Firms that fit out drain-survey vans sell complete inspection sets to contractors and councils. They need a pipe inspection crawler: a tethered vehicle that carries a lit, aimable camera through gravity sewers while an operator watches from the van. The drum, tether and supply are already in the van, so the crawler must suit them. The firms' own fitters service it with hand tools.

Pipe size changes from street to street, and the lens must stay near the pipe's axis without hauling the crawler out. The operator must inspect joints and branches all round, gauge cracks, see behind when reversing, and locate the crawler from the street with a 512 Hz receiver. If power fails, the winch must bring it back, whatever height the camera stands at.

The maker is a machine shop that also assembles circuit boards, on plain FR4 only.

| Target | Value |
|---|---|
| Yearly volume | 400 |
| Factory cost; tooling in all | €7,000; €15,000 at most |
| Pipe bore | 300 to 750 mm, lens within 40 mm of the axis |
| Smallest bore, with whatever raises the camera taken off and smaller running gear (sold apart) | 150 mm |
| Width; length when standing in a manhole, tether leading up the shaft | 200; 520 mm at most |
| Mass | 14 kg at most |
| Speed; steady pull | 20 m/min; 60 N at least |
| Lens from lowest to highest | 15 s at most |
| View off straight ahead, any direction | 130° at least, at 25°/s |
| Lamp | 450 lm at least |
| Supply at the van | 120 V DC, 240 W |
| Tether (given) | 300 m, 6.5 mm, six cores and screen, aramid; power loop 14.6 Ω |
| Tether pull, along the pipe | 4,450 N |
| Sealing; gas pressure in main housing | IP68; 1 bar |

---

**Two pipes set the height**

I start with where the pipe's axis lies. On 135 mm wheels with the tyres' crowns about 70 mm from the centre plane, the axis is about 66 mm above the axles in a 300 mm pipe and about 301 mm in a 750 mm pipe. With 40 mm allowed either way, the lens must rise by at least 155 mm, from no higher than 106 mm.

A single-stage telescopic column with that stroke and 40 mm of guide is 195 mm long when closed. Standing on the belly, it already holds the camera too high for the small pipe. A single swinging arm is low enough, but it tips the camera as it rises and needs another driven axis to level it. I choose a parallelogram with arms of 190 mm. It swings through 79° and lifts the lens from 101 to 279 mm above the axles, a rise of 178 mm. The head stays level and moves back over the carriage as it rises.

The 150 mm pipe has no room for a lift. So the lift plugs into a socket on the carriage's nose, and the camera fits the same socket. Once the large wheels are off, three lock screws and four M4 screws free the lift. The socket is 15 mm above the axles, because that is where the axis of a 150 mm pipe lies when the carriage stands on 86 mm wheels. All six axle ends are alike: 12 mm, with a 4 mm key and an M5 screw.

**Wheels, and what turns them**

Tracks need tensioners and can't be changed for a smaller size at the roadside, so I use wheels. Four large ones leave 61 mm of belly open between them, where a displaced joint can ground the carriage. An 86 mm wheel on a middle axle covers all but about 2 mm at each end of that gap. It hangs 24.5 mm clear of a flat floor and drives only when an edge reaches it. The radii add up to 110.5 mm on a 90 mm axle pitch, so spacers of 20 mm carry the large wheels outboard of the small ones.

Steering is by skidding. At 12.5 kg and a friction of 0.6, turning on the spot takes 0.6 × 123 N × 0.09 m = 6.6 N m. In a 750 mm pipe the tyres touch 136 mm apart, so that would be 49 N a side. Grip allows only 0.6 × 61 = 37 N, so the wheels spin, at 2.5 N m a side, and as they slip they resist the turn less. A turn is short, so each side gets a 36 V, 50 W brushless motor through a 35:1 gearhead and a 2:1 bevel pair: 3 N m rated, 6 N m peak, 54 rpm.

Such a drive is over 90 mm long and can't lie across a 70 mm body. Two side by side don't fit the 30 mm bay either, so they lie end to end, each reaching 122.5 mm from the middle. Five equal gears a side, module 1 with 45 teeth, link the axles. Their 45 mm centres give the axle pitch without a chain to tighten.

For the dead crawler, each drive has a clutch that opens without power. At the axle it would have to hold 6 N m. Between motor and gearhead it sees about 0.12 N m, and a 24 mm clutch holds 0.25 N m. The price is that gearhead and bevels still turn when the winch pulls.

**A lift that holds, and gives way**

In a parallelogram only the rise of the weight counts. Head and camera, 2.5 kg, ask 2.5 × 9.81 × 0.19 = 4.7 N m when folded, and the arms add about 1 N m. Two 100 N gas struts with a lever of 17.9 mm return 3.6 N m. The gearmotor, through a worm and a 24-tooth wheel, is rated at 7 N m, so it still lifts with dead struts. At the top the struts push harder than the weight, and the motor pulls the head down with about 2 N m.

The worm's lead angle is 4.8°, which holds without a brake if friction exceeds 0.08; shaken in grease it may not, so this is to be tested. A lift that never moves would jam at a pipe's mouth, though. So the worm wheel grips its hub by a tolerance ring that slips at 14 N m, and an accelerometer on the arm's board finds the angle again.

That slip torque also sets the load that I size the arms for, first just off the lower stop. With the struts' help, and the head's weight counted in, up to (14 + 3.6) / 0.19 = 93 N can act at the camera's front edge, 228 mm ahead of the head pivot. The arms' lines are only 17.9 mm apart when folded, so they carry 93 × 228 / 17.9 = 1.2 kN. Each front arm, 17 × 5 mm and bowed by 14 mm, sees about 41 MPa. Near the top the lines are 76 mm apart, but (14 + 3) / 0.0264 = 644 N can act, and each arm sees about 67 MPa. The worm's thrust is 14 / 0.015 = 933 N, and when it points to the motor, two 3 mm dowels take it at 66 MPa in shear. The front arms and the dowels are of 304, which yields at about 200 MPa, or 115 in shear.

Motor and board sit inside the rear arm, so the lift comes off as one unit. An M8 cable with a plug at each end feeds it and is renewed without opening a housing.

**Looking all round**

Two crossed tilt axes need nested frames. I roll the whole camera endlessly on a crossed-roller bearing, with a slip ring in its shaft, and swing the lens by ±145° between two cheeks. Everything rolls within a 90 mm circle. Both axes use the same 12 mm worm gearmotor and turn at 30°/s. A kilogram standing 20 mm off the roll axis asks 0.2 N m, and the roll drive gives 0.5.

Two lasers 22.6 mm apart gauge cracks. LEDs surround the lens. With only FR4 to hand, filled vias and a silicone pad lead their heat into the aluminium housing. Sealed cameras and lamps on the head and the tail look back, and a 512 Hz coil lies in the belly.

**4,450 N past seven thin cores**

The aramid is potted in a steel cone. From its collar the pull goes through a threaded barrel, a swivel and two hollow pins to a fork on the tail, and never through the contacts. In plain tension the weakest turned section is the anchor's 14 mm tube over its 11 mm bore: 4,450 / 59 mm² = 75 MPa. The collar bears about 2 mm outside the middle of that wall and bends it too; this must be worked out, and the wall thickened if it yields. Four M4 screws hold the fork, with 1.1 kN each. They stand 6 mm outside its ears, so the 6 mm flange bends with about 82 MPa. The cores run through one pin, where hinging only twists them. Upright, the hinge is for lowering the crawler's 123 N, but a crawler that catches in the shaft gets the full pull. That tips the fork about its flange's top edge, and each lower screw takes 4,450 × 25 / (2 × 21) = 2,650 N, or about 300 MPa. The lower half of the flange bends with about 200 MPa. Stainless steel breaks at 500 MPa or more, so the crawler doesn't tear loose, but the fork may stay bent and must then be renewed.

**What 400 a year allows**

A cast body needs patterns and a check for porosity, and the tooling money is small. I mill it from one 6061 block. The top and bottom covers, the rails and the front arms are laser-cut, and shafts are turned from 303. Only the two tyres get moulds. To hold the cost, lift and camera share one board design, both couplings share one socket, and all wheel axles share one gear.

At 1 bar the top cover's seal encloses 256 × 36 mm, so 12 M3 screws carry 77 N each. The 3 mm plate sees about 16 MPa of the 240 that 6061-T6 stands, and an M3 screw holds over 1 kN.

Drives go in from below and geared axles from the sides. Every lead then comes up into the board bay, which closes last. Opening that bay later means taking off the large wheels, the lift and its cross seat, which fitters can do with hex keys alone.

**Check**

- Volume: the processes suit 400 a year.
- Lens: met. It is about 35 mm above the axis at 300 mm and 22 mm below at 750 mm.
- 150 mm pipe: met, 118 mm wide over the wheel screws.
- Width 176 mm, and length 466 mm with the tether's connector upright: met. The lift must stay folded then, since the raised arm would hit the tether. If the crawler comes back dead with its lift up, the tether can only lean, at about 60°. The nose is then foremost, and 175 mm to the middle axle, 172 mm to the hinge and about 75 mm of tether make 422 mm, which fits.
- Mass: 12.5 kg by estimate, met; to be weighed.
- Speed: met, 22 to 23 m/min depending on where the tyre touches.
- Pull: the motors give 89 N. Grip needs a friction of 0.49, to be tested on wet pipe.
- Lift: met, 79° at 6.5°/s takes 12 s.
- View: met upwards and sideways, at 30°/s; beyond 137° the picture's centre is the camera's own shoulder. Missed straight down: beyond about 120° the folded camera looks at the crawler's nose, and when raised it meets the carriage sooner, at about 68° at full height. Any carriage under the lens hides the invert, so before release the buyer must say whether seeing it from ahead will do.
- Lamp: about 550 lm by estimate, to be tested with its heat.
- Locating: not shown. The coil lies inside aluminium, which damps a 512 Hz field; its range must be measured, and the coil moved outside if that is too short.
- Supply: 2 A leaves 91 V and 182 W at the crawler. All loads at their peak take 166 W, so the converter must reach 91 %, or the drives' current must be cut; to be tested.
- Tether pull: met in the fork, at 82 of the 190 MPa where 303 yields, and in the hinge's bronze pins, which see about 33 MPa in shear; the anchor's collar is to be worked out, and the potting is to be tested.
- IP68 and 1 bar: cover and screws hold the pressure; the seals are to be tested.
- Winching back dead: drag, and the ring's slip torque, to be tested.
- Cost and tooling: not costed, which must come before release. Shared parts and only two moulds serve them.

Other weak spots are the drive boards, perhaps 50 K above the bay's air at 1 A, which need a heat path to the deck, and the small roll bearing, whose static rating must cover an 11 N m snag just off the lower stop. Near the top the arms' level reach shrinks to 26 mm, and there 14 N m and the struts could press the camera against a pipe's crown with over 600 N. So the operator enters the pipe's bore at the van, and the arm's board, which has the angle from its accelerometer, ends the rise where the lens reaches the axis. Even at 300 mm, where the lift stays folded, 150 − 35 − 49 = 66 mm remain above the head. A bore entered too large would still allow that force, and with it about 75 N m at the roll bearing. So the motor's current must also be limited near the top; that isn't set yet.

design.py (build123d, millimetres) builds the pieces and their assembly, and ends with product, the parts list, where each made piece names the folder of its shop programs. Its other words: bodies: what moves as one, the first standing still; joins: how the copies of a body hold; joints: a tree, each at 0 in the pose drawn; stops: copies that meet at the end of a range; loops: pins that close a linkage; couples: gears, screws, belts and cables; rolls: how it runs on the floor; cables: drawn only; order: each copy with the way it comes from, and how far; show: about six seconds of the product at work; along: threaded on before the wire is fixed; yearly: how many are made in a year; spec: the ratings, loads, sizes and flows of such a product; drives: what moves each axis; tools: tool points with their payload. Part 1 of 5:

FILE: design.py
"""Tethered six-wheel sewer inspection crawler with a parallelogram lift and a roll-and-swing camera.

x runs to the tail, y to the robot's right, z up. Places are measured from the middle axle.
"""
import functools
import math

from build123d import *


X, Y, Z = Vector(1, 0, 0), Vector(0, 1, 0), Vector(0, 0, 1)
SIDES = (-1, 1)  # left, right

# ---------------------------------------------------------------- shop standards
PITCH = {2: 0.4, 2.5: 0.45, 3: 0.5, 4: 0.7, 5: 0.8, 8: 1.25}
CLEAR = {2: 2.4, 2.5: 2.9, 3: 3.4, 4: 4.5, 5: 5.5}
SINK = 2.24  # ISO 10642 head, in diameters
FINE = 1  # pitch of the fine threads
LEAD_IN, BLEND = 0.4, 6.5  # chamfer at a seat; inside corner of a deep outline
TIGHT, SLIP = 0.05, 0.05  # interference and clearance, both on the shaft
FIRM, SNUG = 0.03, 0.01  # interference of a small pin or a bush; of a dowel (m6) or a ball bearing's ring
FLOAT = 0.15  # end play of an axle's bearings between body and cover
CORD, GROOVE_W, GROOVE_DEEP, LAND = 1.5, 2, 1.15, 2  # O-ring cord, its groove, and wall edge to groove centre
KEY_W, KEY_SEAT, KEY_WAY = 4, 2.5, 1.8  # DIN 6885 for 12 mm shafts
BOARD_T, BOSS_D, BOSS_H = 1.6, 6, 3.5  # boards stand on bosses
PORT_M, PORT_THREAD, PORT_CORD, PORT_PLUG_H, PORT_SPOT = 8, 6, 1, 3, 11.5  # cable sockets, valves and screw plugs share one port

# ---------------------------------------------------------------- wheels
WHEEL_R, SMALL_R = 67.5, 43
AXLE_PITCH = 90
AXLES = (-AXLE_PITCH, 0, AXLE_PITCH)
IDLERS = (-AXLE_PITCH / 2, AXLE_PITCH / 2)
SEAT_Y, END_LONG, END_D = 41, 14, 12  # the shoulder that a wheel bears on, and the axle's end
SPACER_D, SPACER_LONG = 36, 20
HUB_LONG = END_LONG + 0.2
TYRE_Y, TYRE_W, RIM_R, LUGS, LUG_GAP, LUG_H = 60, 28, 45, 26, 3.5, 4.5
HUB_BOSS_R, HUB_BOSS_Y, HUB_HOLE_D, HUB_HOLE_Y = 23.5, 48, 3, 54
SMALL_Y, SMALL_W, SMALL_RIM_R, SMALL_LUGS, SMALL_GAP, SMALL_LUG_H = 37.2, 18, 30, 30, 2.5, 3
WHEEL_KEY, GEAR_KEY = 10, 6  # key lengths
WASHER_T = 1.2

# ---------------------------------------------------------------- carriage
NOSE, TAIL, HALF, BELLY, TOP, EDGE = -140, 147, 35, -32, 46, 7
KEEL_X, KNEE_Z, KNEE_R = 135, -4, 30  # the tail rounds off underneath
COVER_T, COVER_X, COVER_Y, COVER_R = 3, 131.5, 26, 6
COVER_SCREWS = [(s * x, t * 22) for x in (17, 73, 122) for s in SIDES for t in SIDES]
BAY_X, BAY_Y, BAY_R = 126, 16, 5.5  # board bay
BELLY_X, BELLY_Y = BAY_X, 15  # motor bay
DECK_Z, DECK_T, DECK_X = 18, 3, 101  # the deck between the bays
WALL_Y, GEAR_Y, GEAR_W, SIDE_Y = 21, 22, 7.5, 30  # floor of the gear room, gears, seat of the side cover
SIDE_X, SIDE_Z, SIDE_BOSS_R, SIDE_BOSS_Y = 121, 29.5, 15, 40.5
MODULE, TEETH, GEAR_ROOM_R, WAIST_R = 1, 45, 24.5, 8
WAIST_Z = math.sqrt((GEAR_ROOM_R + WAIST_R) ** 2 - (AXLE_PITCH / 4) ** 2)
WAISTS = [k * AXLE_PITCH / 4 for k in (-3, -1, 1, 3)]
SIDE_SCREWS = [(x, s * WAIST_Z) for x in (-114, *WAISTS, 114) for s in SIDES]
JACK_HOLES = [(s * 116.5, s * 15) for s in SIDES]  # two M3 screws push the side cover off
INNER_BEARING, OUTER_BEARING, AXLE_SEAL = (10, 19, 5), (15, 24, 5), (15, 24, 4)  # 6800, 6802
COLLAR_Y, COLLAR_D = GEAR_Y + GEAR_W, 17
OUTER_Y = COLLAR_Y + 1
IDLER_PIN, IDLER_PIN_Y, IDLER_BORE, IDLER_BUSH_LONG = (8, 16), 16.5, 12, 8
BEVEL_TEETH, PINION_TEETH, BEVEL_FACE, BEVEL_BORE, BEVEL_HUB_Y, BEVEL_BACK_Y, BEVEL_PIN_Y = 32, 16, 5.5, 8, 1.9, 12.5, 4.6
MOTOR_Y, MOTOR_D, MOTOR_LONG, MOTOR_PILOT, MOTOR_PCD, FAST_SHAFT = 1.5, 26, 43, 12, 20, 4  # motor and gearhead have the same face
GEARHEAD_RATIO, GEARHEAD_LONG, OUTPUT_SHAFT, SHAFT_SUNK, SHAFT_FLAT = 35, 28, 6, 12, 0.5
CARRIER, SUN, SUN_SUNK = (20, 5), (10, 5), GEARHEAD_LONG - SHAFT_SUNK - 0.5  # what holds the gearhead's two shafts in it
CLUTCH_D, CLUTCH_LONG, CLUTCH_DISCS, CLUTCH_HUB, CLUTCH_FLANGE, CLUTCH_FLANGE_T, CLUTCH_HOLES = 24, 18, 5.5, 9, 26, 1.5, 21  # between motor and gearhead, where the torque is 0.12 Nm at most
BRACKET_T, BRACKET_REACH, REGISTER = 4, 19, 1.5  # pinion block and clutch each register in a bracket's bore
PINION_BEARING, PINION_BEARING_X, PINION_BLOCK_X, PINION_BLOCK_T = (12, 21, 5), 18, 17.5, 7.5  # 6801
PINION_SCREWS = [(PINION_BLOCK_X + PINION_BLOCK_T / 2, s * 10) for s in SIDES]
BRACKET_SCREWS = [(x, s * 7) for x in (7.5, 15.5) for s in SIDES]  # along and across
GEARHEAD_X = PINION_BLOCK_X + PINION_BLOCK_T + BRACKET_T
CLUTCH_X = GEARHEAD_X + GEARHEAD_LONG + 0.5
MOTOR_X = CLUTCH_X + CLUTCH_LONG + BRACKET_T
BRACKETS_X = (GEARHEAD_X - BRACKET_T, MOTOR_X - BRACKET_T)
MAIN_BOARD, MAIN_HOLE_X, DRIVE_BOARD, DRIVE_HOLE_X, DRIVE_BOARD_X = (96, 30), 30, (56, 30), 16, 77
BOARD_Z = DECK_Z + DECK_T + 4.5  # high enough for the earth screw
MAIN_PLUGS = dict(supply=(40.5, 10), tether=(26, 10.5), socket=(-35, 10), right=(40, -10.5), left=(-40, -10.5), tail=(12, 10.5), coil=(-20, 10.5))
DRIVE_PLUGS = dict(bus=(-19, -10), motor=(15, 10), clutch=(21, -10))
AXIS_PLUGS = dict(bus=(-24, 0), onward=(-6.5, 7), first=(24, 0), second=(8, -7), index=(-15, -7))
BAY_BOSSES = [(x + s * hole, 0) for x, hole in ((-DRIVE_BOARD_X, DRIVE_HOLE_X), (0, MAIN_HOLE_X), (DRIVE_BOARD_X, DRIVE_HOLE_X)) for s in SIDES]
TAIL_EYE_Y, TAIL_EYE_Z, TAIL_EYE_D, TAIL_EYE_LONG = 8, 38.5, 9, 10  # tail camera and lamp
VALVE_Z, COIL_X, CONVERTER_X, CONVERTER = -21, -72, 80, (58, 23, 12)
EARTH, EARTH_SPOT_D, EARTH_Z, EARTH_WASHER_T, LUG_T = (70, -6), 8, DECK_Z + DECK_T - 0.2, 0.5, 1  # a bare spot, clear of the plugs' pins
SUPPLY_PLUG, SUPPLY_PLUG_Z = (6, 16, 6), 31  # the converter's plug lies on the board bay's end wall

# ---------------------------------------------------------------- camera coupling
SOCKET_Z, SOCKET_R, SOCKET_T, SOCKET_SPIGOT_D, SOCKET_LONG = 15, 25, 7, 28, 14
PLUG_D, PLUG_ROOT_D, PLUG_LONG, PLUG_BORE = 23, 24, 14.5, 12.5  # the O-ring passes the lock screws in the wider mouth
FLANGE, FLANGE_T = (27, 12.2, 3.2), 1.5  # diameter, flat and corner radius; the flat clocks the plug to its key hole
INSERT, INSERT_T, TAILS_D, TAILS_LONG = (16, 7.2, 3.2), 5, 14, 4  # a contact insert is clocked likewise, and has room for its solder tails
SOCKET_FLOOR, KEY_PIN = SOCKET_T - PLUG_LONG - 0.5, (3, 12)  # the key enters 1.5 before the contacts
INSERT_BACK = INSERT_T - SOCKET_FLOOR
SOCKET_PCD, SOCKET_SCREWS, BALL_ANGLES, BALL_D, RACE_D, RACE_DEEP, LOCK_LONG = 39, (30, 150, 270), (60, 180, 300), 2.5, 2.6, 0.7, 12
BALL_R = (PLUG_ROOT_D - SLIP) / 2 - RACE_DEEP + BALL_D / 2  # a ball lies in the plug's round groove
CONTACTS = [(s * x, z + k * 2.8) for s in SIDES for x, z in ((1.3, 0.3), (3.9, 1.6)) for k in (0, 1)]

# ---------------------------------------------------------------- tether hinge
HINGE_X, HINGE_Z, EAR_R, EAR_IN, EAR_OUT = 172, 20, 14, 7.2, 16.8
SWIVEL_R, SWIVEL_NOSE_R, SWIVEL_END, NIPPLE_M, NIPPLE_END = 11, 10.7, 14.2, 20, 31  # from the hinge's axis
FORK_FLANGE_T, FORK_FLANGE_Y, FORK_SPIGOT_D, FORK_SPIGOT_LONG = 6, 27, 10, 5
FORK_SCREWS = [(s * 22.8, t * 8) for s in SIDES for t in SIDES]
HINGE_SEAT_D, HINGE_PIN_D, HINGE_BORE, HINGE_PIN_Y, HINGE_RINGS_Y = 11, 12, 6, (3, 11.3), (4.5, 9.9)  # the hollow pins: seat in the swivel, journal in the ear
EAR_ROOM_D, EAR_WAY_D, EAR_WAY_Y, CORES_HOLE = 14, 4, 13.4, 8  # the cores' way from the right pin to the body
CORE_SLEEVE = (3.4, EAR_WAY_D, 26)  # it lines that way and stands out at both ends, so that the cores rub on no edge
EAR_CAP_R, EAR_CAP_T, EAR_CAP_SPIGOT, EAR_SCREW_R, EAR_RING_SEAT = 12.8, 2.2, 1.2, 10.2, (17, 0.75)
PLUNGER_LONG, PLUNGER_ROOM_D, PLUNGER_X = 9, 6.5, -SWIVEL_NOSE_R - 0.05
BARREL_R, BARREL_END, KNURL, ARMOUR_R, ARMOUR_END = 11.5, 39, (17, 36), 8, 118
NIPPLE_THREAD, GRIP_RING_Z = 5, 17.2
MOUTH_D, MOUTH_Z, TETHER_NOSE_D, TETHER_FACE_Z, TETHER_RING_Z = 14, 24, 13, 19.5, 21.7
TETHER_KEY, TETHER_KEY_Z, TETHER_KEY_R = (2, 4), 26, 8.2  # it enters 3 before the contacts
TETHER_INSERT, TETHER_INSERT_T, TETHER_TIP_Z = (10, 4.3, 1.6), 3.5, TETHER_FACE_Z + 0.2
POLE_R, POLE_D, POLE_LONG, EARTH_POLE_LONG, CUP_LONG = 2.8, 0.8, 2.5, 3.2, 2.5  # six poles round the earth pole, which mates first
CUP_ROOM_D, CUP_ROOM_Z, SWIVEL_WAY_D, CORES_D = 8, 7, 5.5, 3.5  # room for the solder cups behind each insert
ANCHOR_D, ANCHOR_COLLAR_R, ANCHOR_END, CONE_MOUTH, CONE_THROAT = 14, 9.3, 65, (11, 35), (7, 55)  # the cone's ends: diameter and z
POUR_D, POUR_Z = 2, (41, 53)  # filling hole and vent, under the armour's ferrule
BARREL_LIP = NIPPLE_END + 2.5
TETHER_SEAL = (6.5, 9, 8)

# ---------------------------------------------------------------- lift
PIVOT = Vector(138, 0, 72)
REACH = Vector(-190, 0, 10)  # both arms, from lower to upper pivot
LINK = Vector(-75, 0, -14)  # from the rear arm's pivots to the front arms'
LIFT_SWING = 79
HEAD_PIVOT, FRONT_PIVOT, FRONT_TOP = PIVOT + REACH, PIVOT + LINK, PIVOT + REACH + LINK
RAIL_Y, RAIL_T, RAIL_LOW, RAIL_EYE_R = 35.2, 4, 45, 11
STUD_X, STUD_Z, STUD_D, STUD_Y = -46, 39, 10, 29.5
SEAT_X, SEAT_Z, SEAT_D, SEAT_SCREW_Y = 94, 52, 14, 22
NOSE_BACK, NOSE_FRONT, NOSE_TOP, NOSE_LOW = NOSE - SOCKET_T, -175, 62, -15
NOSE_SCREWS = [(-153, 54), (-164, 42)]
NOSE_SEAT_D, NOSE_SEAT_LONG, NOSE_WAY_X, NOSE_PORT_Z = 20, 7.5, -159.5, 52.5
LINK_Y, LINK_T, LINK_R, ELBOW, ELBOW_R = 29, 5, 8.5, (-38, -14), 30
LINK_PIN_D, LINK_BUSH_D, ARM_SHAFT_D, FRONT_PIN_D = 8, 10, 12, 10
PIN_COLLAR_D, PIN_COLLAR_Y = 12, 26.4  # the front pin's collar sets its depth
STOP_COLLAR_D, STOP_COLLAR_T = 12.5, 4  # the folded lift rests on the rails by these
STRUT_LOW, STRUT_HIGH, STRUT_Y, STRUT_EYE_R = Vector(120, 0, 61), Vector(52, 0, 95), 27.6, 5.5
STRUT_D, STRUT_BARREL, STRUT_ROD_D, STRUT_ROD = 12, 66, 4, 55
STRUT_STROKE, STRUT_SPARE, STRUT_FLOOR = 30, 1.5, 19.5  # the spare is the travel that the folded lift leaves
STRUT_BUSH, STRUT_COLLAR, STRUT_PIVOT_LONG, STRUT_WASHER_T = (6, 8, 6), 4.5, 11.2, 0.8
# The rear arm's sizes are measured from its lower pivot.
ARM_Y, ARM_BACK, ARM_FRONT, ARM_LOW, ARM_SPLIT, ARM_TOP, ARM_EDGE, ARM_HEEL = 20, 23, -170, 4, 28, 38, 5, -20
LUG_Y, LUG_R = 8, 11
ROOM_Y, ROOM_BACK, ROOM_FRONT, ROOM_FLOOR, ROOM_ROOF, ROOM_R, LEDGE_Z, PIT_Y = 11.5, 18.05, -163, 7, 35.5, 3.5, 11.5, 7.5
LID_SCREWS, LID_SCREW_SEAT = [(x, s * 16.7) for x in (14, -45, -105, -158) for s in SIDES], 16.5
CLIP_HOLES = [(-123, s * 12.5) for s in SIDES]  # for an accessory's cable clip; the crawler is lowered by its tether
WORM_MODULE, WORM_TEETH, WORM_D, WORM_HALF, WORM_CUT, WORM_PIN_X = 1.25, 24, 15, 12, 7.5, -9.7
WORM_Z = (WORM_MODULE * WORM_TEETH + WORM_D) / 2
WHEEL_W, WHEEL_BOSS_R, WHEEL_BOSS_Y, SLIP_BAND = 9, 12, 6.5, (18, 20, 12)  # the worm wheel grips its hub by a tolerance ring
WORM_BUSH, THRUST, THRUST_WASHER = (6, 8, 6), (6, 12, 4.5), 1.25  # F6-12M
BLOCK_T, MOTOR_BLOCK_T, BLOCK_SHOULDER, BLOCK_SCREW_Y = 6, 12, 6.5, 9
BLOCK_DOWEL, BLOCK_DOWEL_AT = (3, 8), (8.5, 8)  # along and across; two dowels take the worm's thrust from the motor block
WORM_SHIM, WORM_PLAY, WORM_SLOT = 0.25, 0.05, (3.2, 2.1)  # the shim is chosen to leave this end play; the slot lets the worm slide on its shaft
THRUST_SEAT = THRUST[2] + WORM_PLAY + WORM_SHIM
LIFT_MOTOR_D, LIFT_MOTOR_LONG, LIFT_MOTOR_PILOT, LIFT_MOTOR_PCD = 22, 70, 10, 17
SHAFT_D, SHAFT_SQUARE, SHAFT_KEY, SHAFT_BUSH, SHAFT_SEAL, SLEEVE_D = 12, 9, 12, (12, 16, 8), (12, 19, 4), 21
SLEEVE_KEY_Y, HORN, HORN_T, LIFT_STOP, LIFT_STOP_R, LIFT_STOP_ANGLE = 28, (15, 0, 3), 4, (4, 10), 14, 20  # pins in the raised arm meet a horn on each sleeve
AXIS_BOARD, AXIS_HOLE_X, LIFT_BOARD_X = (56, 21), 17, -124.5
BLOCK_FRONT, BLOCK_BACK, BLOCK_LOW, BLOCK_WAY_X, BLOCK_PORT_Z, BLOCK_SCREW = -164, -136, -13, -156, -5, (-144, 15.5)  # plug block
LINK_SOCKET_LONG, LINK_PLUG_D, LINK_PLUG_END, LINK_CABLE_D = 11, 10.5, 26, 4  # M8 connectors, IEC 61076-2-104
CLIP_W, CLIP_WALL, CLIP_REACH, CLIP_FLAT = 6, 0.6, 7, 5  # P-clips hold the link cable at both ends of its loop
SHAFT_CLIP_Y, ARM_CLIP, LOOP_X, LINK_LOOP_R = -18, (-82, 9), 112, 17.5
WIRE_HOLE = 6
GROMMET = (3.5, WIRE_HOLE, 3)

# ---------------------------------------------------------------- head
HEAD_FRONT, HEAD_BACK, HEAD_Y, HEAD_LOW, HEAD_SPLIT, HEAD_LEDGE, HEAD_LUG_R = -140, -36, 28, 66, 119, 113, 9
CAP_BACK, CAP_Y, CAP_TOP, CAP_EDGE, CAP_BROW, CAP_SLOPE, CAP_CHIN, CAP_NOSE_Y = -20, 34, 150, 4, 7, -110, 131, 27
HEAD_ROOM, HEAD_ROOM_Y, HEAD_FLOOR, HEAD_WELL_X, HEAD_WELL_Z, HEAD_WAY_Y = (-127, -44), 22.5, 102, -72, 84, 19.5
HEAD_PIN_D, HEAD_PIN_HALF, HEAD_PIN_BORE, HEAD_BUSH, HEAD_BUSH_Y, PIN_CAP_D, PIN_CAP_Y = 14, 16.5, 8, (14, 16, 5), 11.5, 21, 26.5
PIN_TAIL_D, PIN_STEP_Y, PIN_FLAT, PIN_SLEEVE_END = 10, -4.2, 5.8, 2
LUG_NOSE, LUG_SWEEP = PIN_FLAT + 0.35 + PORT_THREAD, 16.5  # a sealed screw plug shuts the lug's wire way, and its tip clocks the pin
PIN_RINGS = ((-6.3, PIN_TAIL_D), (6, HEAD_PIN_D), (9.6, HEAD_PIN_D))  # y and bore: two in the lug, one in the head
HEAD_VALVE_X = -95
CAP_FRONT_SCREWS, CAP_REAR_SCREWS, CAP_SCREW_SEAT, CAP_REAR_SEAT = [(-133.5, s * 22.5) for s in SIDES], [(-25.8, s * 4.2) for s in SIDES], 128, 139
CAP_NOSE_SCREWS, CAP_NOSE_SEAT = [(-133.5, s * 8) for s in SIDES], 127.5
CAP_TOP_SCREWS = [(-88, s * 18.5) for s in SIDES]  # they blank off an extra lamp's fixing holes
CAP_ROOF, CAP_THICK_ROOF, CAP_ROOF_X = 4, 9, -80  # the roof is thicker over those blind holes
EYE_Y, EYE_Z, EYE_D, EYE_LONG = 18.5, 131, 18, 18  # rear-view camera and lamp

# ---------------------------------------------------------------- camera: z forward from the socket's face, y up
CAMERA_Z = 101
CAMERA_W, CAMERA_H, CAMERA_R = 81, 72, 43
CONE_LONG, CONE_R, CONE_FRONT_R, CONE_WEB, CONE_BORE = 14, 29, 35.5, 5.5, 22
ROLL_SEAL, ROLL_BEARING, ROLL_BEARING_Z, ROLL_THREAD, ROLL_END = (22, 28, 4), (20, 31, 5), 11.5, 18, 27
PLATE_BOSS_R, PLATE_BOSS_Z, PLATE_Z, FORK_Z, PLATE_END, PLATE_RECESS_R, BORE_R = 22.5, 6.3, 15, 19, 24, 26.5, 32
PLATE_SCREW_R, RING_SCREW_R, RING_T, DECK_SCREW_R, DECK_ANGLES = 38.7, 19, 2, 28.9, (205, 335)
FINE_MODULE, SMALL_TEETH, ROLL_TEETH, IDLE_TEETH, SWING_TEETH = 0.5, 18, 66, 35, 60
ROLL_GEAR_Z, ROLL_GEAR_W, FINE_W = 19, 4, 3
MICRO, MICRO_SHAFT, MICRO_FLAT, MICRO_HOLE = 12, (3, 6.5), 1, 5.7  # worm gearmotor: its box, its shaft, the flat on it, its screws either side
ROLL_PINION = (10, -math.sqrt((FINE_MODULE * (SMALL_TEETH + ROLL_TEETH) / 2) ** 2 - 10 ** 2))
FORK_BASE, FORK_FLOOR, FORK_FLAT, FORK_ROUND, SWING_Z, SWING_RANGE = 50, 47, 25, 26.5, 94, 145
CHEEK_IN, CHEEK_FLOOR, CHEEK_OUT, CHEEK_R, CHEEK_ROOT, CHEEK_ROOM_R, CHEEK_ROOM_Z = 22.5, 27.8, 32, 25, 39, 16.3, 34
CHEEK_COVER_Z, CHEEK_COVER_X, CHEEK_COVER_T, GUARD_T, RIB_PITCH, FLUTE_W, FLUTE_DEEP = 28, 28, 1.5, 2.5, 9, 4.5, 1
CHEEK_SCREW_R, FORK_VALVE_Z, FORK_VALVE_SUNK = 21.8, 37, 1.5
TRAIN = [FINE_MODULE * n / 2 for n in (0, SWING_TEETH + IDLE_TEETH, SWING_TEETH + 3 * IDLE_TEETH, SWING_TEETH + 4 * IDLE_TEETH + SMALL_TEETH)]
TRAIN_LEAN = math.asin(6 / TRAIN[3])
TRAIN_AT = [(d * math.sin(TRAIN_LEAN), SWING_Z - d * math.cos(TRAIN_LEAN)) for d in TRAIN]  # swing gear, idlers, pinion
SWING_BEARING, TRUNNION_D, TRUNNION_BORE, CHEEK_WAY = (8, 12, 2.5), 7, 4, (-8, 42)  # MR128
FINE_Y = CHEEK_FLOOR + 0.5
STOP_R, STOP_PIN, STOP_GROOVE = 11, (3, 5), (3.5, 2)  # a pin in the swing gear runs in an arc of the cheek
INDEX_R, INDEX_D, INDEX_SWITCH_LONG, MAGNET_T = 14, 4, 4, 2  # a Hall switch in the lower cheek finds 'straight ahead'
CAMERA_BOARD_Y, DRAG_SCREW, ROTOR_D, ROTOR_END = -2, (-19, -11.5), 5, ROLL_END + 2  # an arm on the deck turns the slip ring's rotor
# The lens housing's sizes are measured from the swing axis.
LENS_R, LENS_FLAT, LENS_BACK, LENS_FRONT, LID_T, LID_R = 38, 22, -27, 26, 3, 28.5
ZOOM, ZOOM_FRONT, ZOOM_POST, ZOOM_BARREL, OPTIC_R = (36, 27, 40), 18, 2.5, 14, 11.3
LENS_ROOM, LENS_LID_SCREWS = (38, 31), [(s * 24.3, t * 7.5) for s in SIDES for t in SIDES]
NOSE_RING_R, NOSE_RING_M, NOSE_RING_END, WINDOW_D, WINDOW_T, BEZEL_R, BEZEL_END, LASER_D = 15.5, 38, 33, 36, 2, 22, 38.5, 4
ZOOM_GLASS, ZOOM_END, FOAM_T = 11, NOSE_RING_END - 0.5, 0.75  # the window squeezes the foam on the lens's rim by a third
HEAT_PAD_T, LED_WIRE_ANGLE = 0.25, 315  # the lamp's heat goes through a pad into the lens housing


# ================================================================ features
def polar(radius, degrees):
    return radius * math.cos(math.radians(degrees)), radius * math.sin(math.radians(degrees))


def facing(at, way, across=None):
    """The place at a point whose z points that way."""
    return Plane(origin=at, z_dir=way, x_dir=across).location


def outline(*corners):
    """A sketch through corners (u, v), or (u, v, radius) where one is rounded."""
    with BuildSketch() as s:
        Polygon(*(c[:2] for c in corners), align=None)
        for u, v, radius in (c for c in corners if len(c) > 2):
            fillet(s.vertices().sort_by_distance((u, v, 0))[0], radius)
    return s.sketch


def oblong(u0, u1, v0, v1, radius=0):
    more = (radius,) if radius else ()
    return outline((u0, v0, *more), (u1, v0, *more), (u1, v1, *more), (u0, v1, *more))


def disc(radius, *centres):
    with BuildSketch() as s:
        with Locations(*(centres or [(0, 0)])):
            Circle(radius)
    return s.sketch


def flatted(d, flat, radius, grow=0):
    """A round with a flat toward -y, by which it is clocked."""
    with BuildSketch() as s:
        Circle(d / 2 + grow)
        add(oblong(-d, d, -flat - grow, d), mode=Mode.INTERSECT)
        fillet(s.vertices().group_by(Axis.Y)[0], radius + grow)
    return s.sketch


def wrapped(circles, grow=0):
    """A sketch wrapped anticlockwise round circles (u, v, radius); a negative radius is a hollow bend."""
    rings = [(Vector(u, v), r + grow) for u, v, r in circles]
    normals = []
    for (a, ra), (b, rb) in zip(rings, rings[1:] + rings[:1]):
        turn = math.atan2((b - a).Y, (b - a).X) - math.acos(max(-1, min(1, round((ra - rb) / (b - a).length, 9))))
        normals.append(turn)
    spot = lambda k, turn: rings[k][0] + Vector(math.cos(turn), math.sin(turn)) * rings[k][1]
    with BuildSketch() as s:
        with BuildLine():
            for k, (_, r) in enumerate(rings):
                come, go = normals[k - 1], normals[k]
                span = (go - come) % math.tau if r > 0 else -((come - go) % math.tau)
                if r:
                    ThreePointArc(spot(k, come), spot(k, come + span / 2), spot(k, go))
                if (spot((k + 1) % len(rings), go) - spot(k, go)).length > 1e-3:
                    Line(spot(k, go), spot((k + 1) % len(rings), go))
        make_face()
    return s.sketch


def band(circles):
    """The O-ring groove that runs round a room."""
    with BuildSketch() as s:
        add(wrapped(circles, LAND + GROOVE_W / 2))
        add(wrapped(circles, LAND - GROOVE_W / 2), mode=Mode.SUBTRACT)
    return s.sketch


def corners(u0, u1, v0, v1, r):
    return [(u0 + r, v0 + r, r), (u1 - r, v0 + r, r), (u1 - r, v1 - r, r), (u0 + r, v1 - r, r)]


def pad(sketch, axis, start, end, mode=Mode.ADD):
    """Extrudes a sketch along x (it is drawn in y, z), y (in x, z) or z (in x, y)."""
    plane, way = {"x": (Plane.YZ.offset(start), X), "y": (Plane.XZ.offset(-start), Y), "z": (Plane.XY.offset(start), Z)}[axis]
    extrude(plane.location * sketch, amount=abs(end - start), dir=way * math.copysign(1, end - start), mode=mode)


def pocket(sketch, axis, start, end):
    pad(sketch, axis, start, end, Mode.SUBTRACT)


def trim(sketch, axis):
    pad(sketch, axis, -400, 400, Mode.INTERSECT)


def turned(*profile, mode=Mode.ADD):
    """Revolves corners (r, z) about z; a third number is a radius, or a chamfer if it is negative."""
    points = []
    for a, b, c in zip(profile[-1:] + profile[:-1], profile, profile[1:] + profile[:1]):
        if len(b) > 2 and b[2] < 0:
            points += [tuple(Vector(b[:2]) - (Vector(p[:2]) - Vector(b[:2])).normalized() * b[2])[:2] for p in (a, c)]
        else:
            points.append(b)
    revolve(Plane.XZ.location * outline(*points), Axis.Z, mode=mode)


def lathed(*profile):
    with BuildPart() as p:
        turned(*profile)
    return p.part


def drill(spots, way, *steps, sink=0):
    """Holes from the spots that way, in steps (diameter, depth); sink is the diameter of a 90 degree countersink."""
    profile, top = [(0, 0)], 0
    if sink:
        profile, top = [(0, 0), (sink / 2, 0)], (sink - steps[0][0]) / 2
    for d, depth in steps:
        profile, top = profile + [(d / 2, top), (d / 2, depth)], depth
    tool = lathed(*profile, (0, top))
    add([facing(spot, way) * tool for spot in spots], mode=Mode.SUBTRACT)


def thread(size, depth, pitch=None):
    """The two steps of a blind tapped hole."""
    pitch = pitch or PITCH[size]
    return (size, depth), (round(size - pitch + 0.001, 1 if size > 3 else 2), depth + 1.6 * pitch)


def countersink(spots, way, size, depth):
    drill(spots, way, (CLEAR[size], depth), sink=SINK * size)


def ring_groove(r, z, cord=CORD):
    """Corners of an O-ring groove in a shaft of radius r, centred on z, going toward +z."""
    root, half = r - 0.77 * cord, 0.7 * cord
    return (r, z - half), (root, z - half), (root, z + half), (r, z + half)


def keyseat(z, length):
    with BuildSketch() as s:
        with Locations((0, z)):
            SlotOverall(length, KEY_W, rotation=90)
    pocket(s.sketch, "x", END_D / 2 - KEY_SEAT, END_D)


def keyway():
    pocket(oblong(0, END_D / 2 + KEY_WAY, -KEY_W / 2, KEY_W / 2), "z", -100, 100)


def flank(module, teeth, radius, backlash):
    """Half the angle that an involute tooth takes up at a radius."""
    pitch_r, involute = module * teeth / 2, lambda a: math.tan(a) - a
    base = pitch_r * math.cos(math.radians(20))
    return math.degrees((math.pi * module / 2 - backlash) / (2 * pitch_r) + involute(math.radians(20)) - involute(math.acos(min(1, base / radius))))


def toothed(module, teeth, backlash):
    """A 20 degree involute gear with a tooth on +x."""
    tip, root = module * (teeth / 2 + 1), module * (teeth / 2 - 1.25)
    up, down, next_up = ([polar(r, start + way * flank(module, teeth, r, backlash)) for r in (root, (root + tip) / 2, tip)] for start, way in ((0, -1), (0, 1), (360 / teeth, -1)))
    with BuildLine() as tooth:
        ThreePointArc(*up)
        ThreePointArc(up[2], (tip, 0), down[2])
        ThreePointArc(*down[::-1])
        Line(down[0], next_up[0])
    with BuildSketch() as s:
        add(Face(Wire([edge.rotate(Axis.Z, 360 * k / teeth) for k in range(teeth) for edge in tooth.edges()])))
    return s.sketch


def bevel_gaps(teeth, mate, phase):
    """Cuts the gaps of a straight bevel gear whose apex is the origin."""
    cone = math.atan2(teeth, mate)
    heel, back = Vector(MODULE * teeth / 2, 0, MODULE * mate / 2), Vector(math.cos(cone), 0, -math.sin(cone))
    virtual = teeth / math.cos(cone)
    radii = [MODULE * (virtual / 2 + h) for h in (-1.3, -0.4, 0.4, 1.3)]
    half = [polar(r, 180 / virtual - flank(MODULE, virtual, r, 0.12)) for r in radii]
    gap = [heel + back * (u - MODULE * virtual / 2) + Y * v for u, v in half + [(u, -v) for u, v in half[::-1]]]
    tool = Solid.make_loft([Wire.make_polygon([p * k for p in gap]) for k in (0.64, 1.08)], ruled=True)
    add([Rot(0, 0, 360 * (k + phase) / teeth) * tool for k in range(teeth)], mode=Mode.SUBTRACT)


def bevel_rim(teeth, mate):
    """Corners of a bevel gear's blank: toe root, toe tip, heel tip, heel root."""
    cone, toe = math.atan2(teeth, mate), 1 - BEVEL_FACE / (MODULE * math.hypot(teeth, mate) / 2)
    at = lambda h, k: (k * MODULE * (teeth / 2 + h * math.cos(cone)), k * MODULE * (mate / 2 - h * math.sin(cone)))
    return at(-1.7, toe), at(1, toe), at(1, 1), at(-1.7, 1)


GEAR_ROOM = [(AXLES[0], 0, GEAR_ROOM_R)]
for way in (-1, 1):
    for x in WAISTS[::-way]:
        GEAR_ROOM += [(x, way * WAIST_Z, -WAIST_R), (x - way * AXLE_PITCH / 4, 0, GEAR_ROOM_R)]
GEAR_ROOM.pop()
BAY = corners(-BAY_X, BAY_X, -BAY_Y, BAY_Y, BAY_R)
ARM_ROOM = corners(ROOM_FRONT, ROOM_BACK, -ROOM_Y, ROOM_Y, ROOM_R)
HEAD_BAY = corners(*HEAD_ROOM, -HEAD_ROOM_Y, HEAD_ROOM_Y, BAY_R)
CHEEK_ROOM = [*corners(-CHEEK_ROOM_R, CHEEK_ROOM_R, CHEEK_ROOM_Z, SWING_Z, ROOM_R)[:2], (0, SWING_Z, CHEEK_ROOM_R)]
LENS_BAY = corners(-LENS_ROOM[0] / 2, LENS_ROOM[0] / 2, -LENS_ROOM[1] / 2, LENS_ROOM[1] / 2, 4.5)
COVER_SCREWS_AFT = [(s * CHEEK_SCREW_R, CHEEK_ROOM_Z + 3) for s in SIDES]
GUARD_SCREWS = [(s * CHEEK_SCREW_R, FORK_BASE + 10) for s in SIDES] + [(s * polar(CHEEK_SCREW_R, 60)[0], SWING_Z + polar(CHEEK_SCREW_R, 60)[1]) for s in SIDES]
COVER_SCREWS_HIDDEN = [(s * CHEEK_SCREW_R, SWING_Z - 6) for s in SIDES]  # under the guard
PLATE_SCREWS = [polar(PLATE_SCREW_R, a) for a in (42, 138, 222, 318)]
RING_SCREWS = [polar(RING_SCREW_R, a) for a in (0, 90, 180, 270)]
MOTOR_SCREWS = [polar(MOTOR_PCD / 2, a) for a in (90, 210, 330)]
CLUTCH_SCREWS = [(s * CLUTCH_HOLES / 2, t * CLUTCH_HOLES / 2) for s in SIDES for t in SIDES]
EAR_SCREWS = [polar(EAR_SCREW_R, a) for a in (0, 120, 240)]


def socket_seat(z):
    """Bore and tapped holes for a camera socket in a front face."""
    drill([(NOSE, 0, z)], X, (SOCKET_SPIGOT_D, SOCKET_LONG + 8), sink=SOCKET_SPIGOT_D + 2 * LEAD_IN)
    drill([(NOSE, u, z + v) for u, v in (polar(SOCKET_PCD / 2, a) for a in SOCKET_SCREWS)], X, *thread(3, 6))


def plug(*far_end):
    """The coupling's plug, with its root at z = 0; far_end gives the corners from its flange round to its bore."""
    r, root, tip = (PLUG_D - SLIP) / 2, (PLUG_ROOT_D - SLIP) / 2, -PLUG_LONG
    room, flange = tip + INSERT_T + TAILS_LONG, FLANGE[0] / 2
    with BuildPart() as p:
        turned((PLUG_BORE / 2, room), (TAILS_D / 2, room), (TAILS_D / 2, tip), (r, tip, -0.8), *ring_groove(r, tip + 6.5), (r, 0.5 - SOCKET_T), (root, 1.7 - SOCKET_T), (root, 0),
               (flange, 0), (flange, FLANGE_T), *far_end)
        pocket(disc(flange + 1) - flatted(*FLANGE), "z", 0, FLANGE_T)
        pocket(flatted(*INSERT), "z", tip, tip + INSERT_T)
        with Locations((0, 0, -SOCKET_T / 2)):
            Torus(root - RACE_DEEP + RACE_D / 2, RACE_D / 2, mode=Mode.SUBTRACT)
    return p.part


# ================================================================ carriage
def make_body():
    with BuildPart() as p:
        pad(outline((NOSE, BELLY), (KEEL_X, BELLY), (TAIL, KNEE_Z, KNEE_R), (TAIL, TOP), (NOSE, TOP)), "y", -HALF, HALF)
        trim(outline((-HALF, BELLY), (HALF, BELLY), (HALF, TOP - EDGE), (HALF - EDGE, TOP), (EDGE - HALF, TOP), (-HALF, TOP - EDGE)), "x")
        for face, way in ((TOP, -1), (BELLY, 1)):  # cover seats
            seat = face + way * COVER_T
            pocket(oblong(-COVER_X - 0.3, COVER_X + 0.3, -COVER_Y - 0.3, COVER_Y + 0.3, COVER_R), "z", face, seat)
            pocket(band(BAY), "z", seat, seat + way * GROOVE_DEEP)
            drill([(x, y, seat) for x, y in COVER_SCREWS], Z * way, *thread(3, 6))
        drill([(SEAT_X, s * SEAT_SCREW_Y, TOP - COVER_T) for s in SIDES], -Z, *thread(4, 8.2))
        pocket(wrapped(BAY), "z", DECK_Z + DECK_T, TOP)
        pocket(oblong(-BELLY_X, BELLY_X, -BELLY_Y, BELLY_Y, BAY_R), "z", BELLY, DECK_Z)
        pad(disc(BOSS_D / 2, *BAY_BOSSES), "z", DECK_Z + DECK_T, BOARD_Z)
        drill([(x, y, BOARD_Z) for x, y in BAY_BOSSES], -Z, (2.5, BOARD_Z - DECK_Z))
        drill([(*EARTH, DECK_Z + DECK_T)], -Z, (EARTH_SPOT_D, DECK_Z + DECK_T - EARTH_Z), (3, DECK_T))
        for s in SIDES:
            pocket(oblong(*sorted((s * DECK_X, s * BELLY_X)), -BELLY_Y, BELLY_Y, BAY_R), "z", DECK_Z, DECK_Z + DECK_T)  # wire ways
            countersink([(s * (start + x), y, DECK_Z + DECK_T) for start in BRACKETS_X for x, y in BRACKET_SCREWS] + [(s * x, y, DECK_Z + DECK_T) for x, y in PINION_SCREWS], -Z, 3, DECK_T)
            pocket(oblong(-SIDE_X - 0.2, SIDE_X + 0.2, -SIDE_Z - 0.2, SIDE_Z + 0.2, COVER_R), "y", s * SIDE_Y, s * HALF)
            pocket(band(GEAR_ROOM), "y", s * SIDE_Y, s * (SIDE_Y - GROOVE_DEEP))
            pocket(wrapped(GEAR_ROOM), "y", s * WALL_Y, s * SIDE_Y)
            drill([(x, s * SIDE_Y, z) for x, z in SIDE_SCREWS], Y * -s, *thread(3, 6))
            drill([(x, s * WALL_Y, 0) for x in AXLES], Y * -s, (INNER_BEARING[1], INNER_BEARING[2]), (15, WALL_Y - BELLY_Y), sink=INNER_BEARING[1] + 2 * LEAD_IN)
            drill([(x, s * WALL_Y, 0) for x in IDLERS], Y * -s, (IDLER_PIN[0], WALL_Y - IDLER_PIN_Y), (5, WALL_Y - BELLY_Y), sink=IDLER_PIN[0] + LEAD_IN)
            pocket(disc(STUD_D / 2, (STUD_X, STUD_Z)), "y", s * STUD_Y, s * HALF)
            drill([(STUD_X, s * STUD_Y, STUD_Z)], Y * -s, *thread(4, 8))
        socket_seat(SOCKET_Z)
        drill([(NOSE, 0, VALVE_Z)], X, (PORT_M, 8), (PORT_M - FINE, -BELLY_X - NOSE))
        drill([(TAIL, EAR_WAY_Y, HINGE_Z)], -X, (FORK_SPIGOT_D, FORK_SPIGOT_LONG + 0.5), (CORES_HOLE, TAIL - BAY_X + BAY_R + 0.5), sink=FORK_SPIGOT_D + 2 * LEAD_IN)
        drill([(TAIL, y, HINGE_Z + z) for y, z in FORK_SCREWS], -X, *thread(4, 11))
        drill([(TAIL, s * TAIL_EYE_Y, TAIL_EYE_Z) for s in SIDES], -X, (TAIL_EYE_D, TAIL_EYE_LONG), (4, TAIL - BAY_X + 1))
    return p.part


@functools.cache
def make_bottom_cover():
    with BuildPart() as p:
        pad(oblong(-COVER_X, COVER_X, -COVER_Y, COVER_Y, COVER_R), "z", 0, COVER_T)
        countersink([(x, y, COVER_T) for x, y in COVER_SCREWS], -Z, 3, COVER_T)
    return p.part


def make_top_cover():
    with BuildPart() as p:
        add(make_bottom_cover())
        drill([(SEAT_X, s * SEAT_SCREW_Y, 0) for s in SIDES], Z, (CLEAR[4], COVER_T))
    return p.part


def make_side_cover():
    """It slides over the bearings' outer rings and the idler pins."""
    with BuildPart() as p:
        pad(oblong(-SIDE_X, SIDE_X, -SIDE_Z, SIDE_Z, COVER_R), "z", SIDE_Y, HALF)
        pad(disc(SIDE_BOSS_R, *[(x, 0) for x in AXLES]), "z", HALF, SIDE_BOSS_Y)
        drill([(x, 0, SIDE_Y) for x in AXLES], Z, (OUTER_BEARING[1], OUTER_Y + OUTER_BEARING[2] + FLOAT - SIDE_Y), (20, SIDE_BOSS_Y - SIDE_Y), sink=OUTER_BEARING[1] + 2 * LEAD_IN)
        drill([(x, 0, SIDE_BOSS_Y) for x in AXLES], -Z, AXLE_SEAL[1:], sink=AXLE_SEAL[1] + 2 * LEAD_IN)
        drill([(x, 0, SIDE_Y) for x in IDLERS], Z, (IDLER_PIN[0] + SLIP, 3), sink=IDLER_PIN[0] + 2 * LEAD_IN)
        drill([(x, y, HALF) for x, y in JACK_HOLES], -Z, (3, HALF - SIDE_Y))
        countersink([(x, y, HALF) for x, y in SIDE_SCREWS], -Z, 3, HALF - SIDE_Y)
    return p.part


def axle(start, *inner_end):
    end, inner, outer = SEAT_Y + END_LONG, (INNER_BEARING[0] + SNUG) / 2, (OUTER_BEARING[0] + SNUG) / 2
    with BuildPart() as p:
        turned(*inner_end, (inner, start, -0.3), (inner, WALL_Y), ((END_D + FIRM) / 2, WALL_Y, -0.3), ((END_D + FIRM) / 2, COLLAR_Y), (COLLAR_D / 2, COLLAR_Y), (COLLAR_D / 2, OUTER_Y),
               (outer, OUTER_Y), (outer, SEAT_Y, -LEAD_IN), ((END_D - SLIP) / 2, SEAT_Y), ((END_D - SLIP) / 2, end, -LEAD_IN), (0, end))
        drill([(0, 0, end)], -Z, *thread(5, 12))
        keyseat(GEAR_Y + GEAR_W / 2, GEAR_KEY)
        keyseat(SEAT_Y + END_LONG / 2, WHEEL_KEY)
    return p.part


def make_axle():
    start = WALL_Y - INNER_BEARING[2]
    return axle(start, (0, start))


def make_drive_axle():
    r = (BEVEL_BORE - SLIP) / 2
    with BuildPart() as p:
        add(axle(BEVEL_BACK_Y, (0, BEVEL_HUB_Y - 1), (r, BEVEL_HUB_Y - 1, -LEAD_IN), (r, BEVEL_BACK_Y)))
        drill([(0, -r - 1, BEVEL_PIN_Y)], Y, (3, BEVEL_BORE + 2))
    return p.part


def spur(module, teeth, width, bore):
    with BuildPart() as p:
        pad(toothed(module, teeth, 0.08 * module), "z", 0, width)
        drill([(0, 0, width)], -Z, (bore, width), sink=bore + 0.8 * module)
    return p.part


def make_axle_gear():
    with BuildPart() as p:
        add(spur(MODULE, TEETH, GEAR_W, END_D))
        keyway()
    return p.part


def make_idler_gear():
    return spur(MODULE, TEETH, GEAR_W, IDLER_BORE)


def make_motor_bracket():
    """A web under a flange that is screwed to the deck. One carries the gearhead; another the motor, and on its other face the clutch."""
    half, low, notch = BELLY_Y - 0.1, -MOTOR_D / 2 - 1, 5
    section = outline((-half, low), (half, low), (half, DECK_Z), (notch - half, DECK_Z), (-half, DECK_Z - notch))
    with BuildPart() as p:
        pad(section, "z", 0, BRACKET_T)
        pad(section & oblong(notch - half - 2, half, MOTOR_D / 2 + 0.4, DECK_Z), "z", BRACKET_T, BRACKET_REACH)
        drill([(MOTOR_Y, 0, BRACKET_T)], -Z, (MOTOR_PILOT, BRACKET_T), sink=MOTOR_PILOT + 2 * LEAD_IN)
        countersink([(MOTOR_Y + u, v, 0) for u, v in MOTOR_SCREWS], Z, 2.5, BRACKET_T)
        drill([(MOTOR_Y + u, v, 0) for u, v in CLUTCH_SCREWS], Z, (2, BRACKET_T))
        drill([(x, DECK_Z, z) for z, x in BRACKET_SCREWS], -Y, (3, DECK_Z - MOTOR_D / 2))
    return p.part


def make_pinion_block():
    """It holds the bevel pinion's bearing against a shoulder, and is centred in the gearhead's bracket."""
    half, low, seat = BELLY_Y - 0.5, -MOTOR_D / 2 - 1, PINION_BEARING_X + PINION_BEARING[2] - PINION_BLOCK_X
    r, end = (MOTOR_PILOT - SLIP) / 2, PINION_BLOCK_T + REGISTER
    with BuildPart() as p:
        pad(oblong(-half, half, low, DECK_Z), "z", 0, PINION_BLOCK_T)
        add(Pos(MOTOR_Y, 0, 0) * lathed((0, PINION_BLOCK_T), (r, PINION_BLOCK_T), (r, end, -LEAD_IN), (0, end)))
        drill([(MOTOR_Y, 0, 0)], Z, (PINION_BEARING[1] - SNUG, seat), (PINION_BEARING[1] - 3, seat + 0.4), (OUTPUT_SHAFT + 1, end), sink=PINION_BEARING[1] + 2 * LEAD_IN)
        drill([(y, DECK_Z, PINION_BLOCK_T / 2) for _, y in PINION_SCREWS], -Y, *thread(3, 6))
    return p.part


def make_large_hub():
    seat, face = SEAT_Y + SPACER_LONG, TYRE_Y + TYRE_W
    with BuildPart() as p:
        turned((END_D / 2, seat, -LEAD_IN), (SPACER_D / 2 + 0.2, seat), (SPACER_D / 2 + 0.2, HUB_BOSS_Y, -LEAD_IN), (HUB_BOSS_R, HUB_BOSS_Y, -0.8), (HUB_BOSS_R, TYRE_Y, 1),
               (RIM_R, TYRE_Y), (RIM_R, face), (RIM_R - 6, face), (RIM_R - 13, seat + HUB_LONG, 3), (END_D / 2, seat + HUB_LONG))
        keyway()
        drill([(0, HUB_BOSS_R, HUB_HOLE_Y)], -Y, (HUB_HOLE_D, HUB_BOSS_R - SPACER_D / 2))
    return p.part


def make_small_hub():
    recess = SIDE_BOSS_R + 1
    with BuildPart() as p:
        turned((END_D / 2, SEAT_Y, -LEAD_IN), (recess, SEAT_Y), (recess, SMALL_Y, -LEAD_IN), (SMALL_RIM_R, SMALL_Y), (SMALL_RIM_R, SEAT_Y + HUB_LONG), (END_D / 2, SEAT_Y + HUB_LONG))
        keyway()
    return p.part


def tyre(rim, radius, width, taper, lugs, gap, depth):
    """A tyre that tapers outward to suit the pipe's wall, with grooves across it."""
    start, end, crown = -width / 2, width / 2, -0.14 * width
    with BuildPart() as p:
        turned((rim, start), (radius, start, 0.08 * width), (radius, crown, 0.55 * width), (radius - taper, end, 0.12 * width), (rim, end))
        floor = outline((radius - depth, start - 1), (radius + 1, start - 1), (radius + 1, end + 1), (radius - taper - depth * 0.6, end + 1), (radius - depth, crown, 0.45 * width))
        with BuildPart(mode=Mode.PRIVATE) as groove:
            pad(floor, "y", -gap / 2, gap / 2)
        add([Rot(0, 0, 360 * k / lugs) * groove.part for k in range(lugs)], mode=Mode.SUBTRACT)
    return p.part


def make_large_tyre():
    return tyre(RIM_R, WHEEL_R, TYRE_W, 13, LUGS, LUG_GAP, LUG_H)


def make_small_tyre():
    return tyre(SMALL_RIM_R, SMALL_R, SMALL_W, 7, SMALL_LUGS, SMALL_GAP, SMALL_LUG_H)


def make_wheel_spacer():
    r, end, deep = (END_D - SLIP) / 2, SPACER_LONG + END_LONG, END_LONG + 0.5
    with BuildPart() as p:
        turned((END_D / 2, 0, -LEAD_IN), (SPACER_D / 2, 0, -0.8), (SPACER_D / 2, SPACER_LONG, -LEAD_IN), (r, SPACER_LONG), (r, end, -LEAD_IN), (CLEAR[5] / 2, end), (CLEAR[5] / 2, deep), (END_D / 2, deep))
        pocket(oblong(0, END_D / 2 + KEY_WAY + 1.7, -KEY_W / 2, KEY_W / 2, 1.7), "z", 0, END_LONG - 1)
        keyseat(SPACER_LONG + END_LONG / 2, WHEEL_KEY)
    return p.part

def make_socket():
    r = (SOCKET_SPIGOT_D - SLIP) / 2
    with BuildPart() as p:
        turned((TAILS_D / 2, -SOCKET_LONG), (r, -SOCKET_LONG, -0.8), *ring_groove(r, -4), (r, 0), (SOCKET_R, 0), (SOCKET_R, SOCKET_T, -0.8), (PLUG_ROOT_D / 2, SOCKET_T, -0.6),
               (PLUG_ROOT_D / 2, 1.4), (PLUG_D / 2, 0.2), (PLUG_D / 2, SOCKET_FLOOR), (TAILS_D / 2, SOCKET_FLOOR))
        pocket(flatted(*INSERT), "z", -INSERT_BACK, SOCKET_FLOOR)
        countersink([(*polar(SOCKET_PCD / 2, a), SOCKET_T) for a in SOCKET_SCREWS], -Z, 3, SOCKET_T)
        drill([(SOCKET_PCD / 2, 0, SOCKET_T)], -Z, (KEY_PIN[0], SOCKET_T))
        for a in BALL_ANGLES:
            drill([(*polar(SOCKET_R, a), SOCKET_T / 2)], -Vector(*polar(1, a)), (4, SOCKET_R - PLUG_ROOT_D / 2 + 1))
    return p.part


def make_tether_fork():
    """Its origin is on the hinge's axis. The cores leave the right hinge pin in a capped room, and run on inside the ear."""
    back, wall, slot = TAIL - HINGE_X, -SWIVEL_R - 0.05, EAR_IN
    r, spigot = (FORK_SPIGOT_D - SLIP) / 2, (EAR_WAY_Y, 0)
    with BuildPart() as p:
        pad(outline((back, -EAR_R), (EAR_R, -EAR_R, 3), (EAR_R, EAR_R - 1, EAR_R - 1), (back, EAR_R - 1)), "y", -EAR_OUT, EAR_OUT)
        pad(oblong(-FORK_FLANGE_Y, FORK_FLANGE_Y, -EAR_R, EAR_R - 1), "x", back, back + FORK_FLANGE_T)
        add(facing((back, *spigot), -X) * lathed((0, 0), (r, 0), (r, FORK_SPIGOT_LONG, -LEAD_IN), (0, FORK_SPIGOT_LONG)))
        pocket(oblong(wall, 2 * EAR_R, -slot, slot, 3.5), "z", wall, EAR_R)
        pocket(oblong(-slot, slot, wall, 2 * EAR_R, 3.5), "x", wall, EAR_R)
        drill([(back, y, z) for y, z in FORK_SCREWS], X, (CLEAR[4], FORK_FLANGE_T))
        pocket(disc(r + 1 + GROOVE_W, spigot) - disc(r + 1, spigot), "x", back, back + GROOVE_DEEP)
        for s in SIDES:
            drill([(0, s * EAR_OUT, 0)], Y * -s, EAR_RING_SEAT, (EAR_ROOM_D, EAR_OUT - HINGE_PIN_Y[1]))
            drill([(0, s * HINGE_PIN_Y[1], 0)], Y * -s, (HINGE_PIN_D, HINGE_PIN_Y[1] - EAR_IN), sink=HINGE_PIN_D + 1)
            drill([(x, s * EAR_OUT, z) for x, z in EAR_SCREWS], Y * -s, *thread(2, 4.5))
        drill([(back - FORK_SPIGOT_LONG, *spigot)], X, (EAR_WAY_D, FORK_SPIGOT_LONG - back))
        drill([(back, 0, 0)], X, (PLUNGER_ROOM_D, wall - back - PLUNGER_LONG), (4, wall - back))  # locking pin
    return p.part


def make_hinge_pin():
    """It is pressed into the swivel up to its step, and turns in the fork's ear, with an O-ring in each. The cores only twist in its bore."""
    seat, r, (start, end), step = (HINGE_SEAT_D + FIRM) / 2, (HINGE_PIN_D - SLIP) / 2, HINGE_PIN_Y, EAR_IN - 0.1
    with BuildPart() as p:
        turned((HINGE_BORE / 2, start, -0.3), (seat, start, -0.3), *ring_groove(seat, HINGE_RINGS_Y[0], 1), (seat, step), (r, step), *ring_groove(r, HINGE_RINGS_Y[1], 1), (r, end), (HINGE_BORE / 2, end, -0.6))
    return p.part


def make_ear_cap():
    r = (EAR_ROOM_D - SLIP) / 2
    with BuildPart() as p:
        turned((0, -EAR_CAP_SPIGOT), (r, -EAR_CAP_SPIGOT, -0.3), (r, 0), (EAR_CAP_R, 0), (EAR_CAP_R, EAR_CAP_T, -0.3), (0, EAR_CAP_T))
        countersink([(x, y, EAR_CAP_T) for x, y in EAR_SCREWS], -Z, 2, EAR_CAP_T)
    return p.part
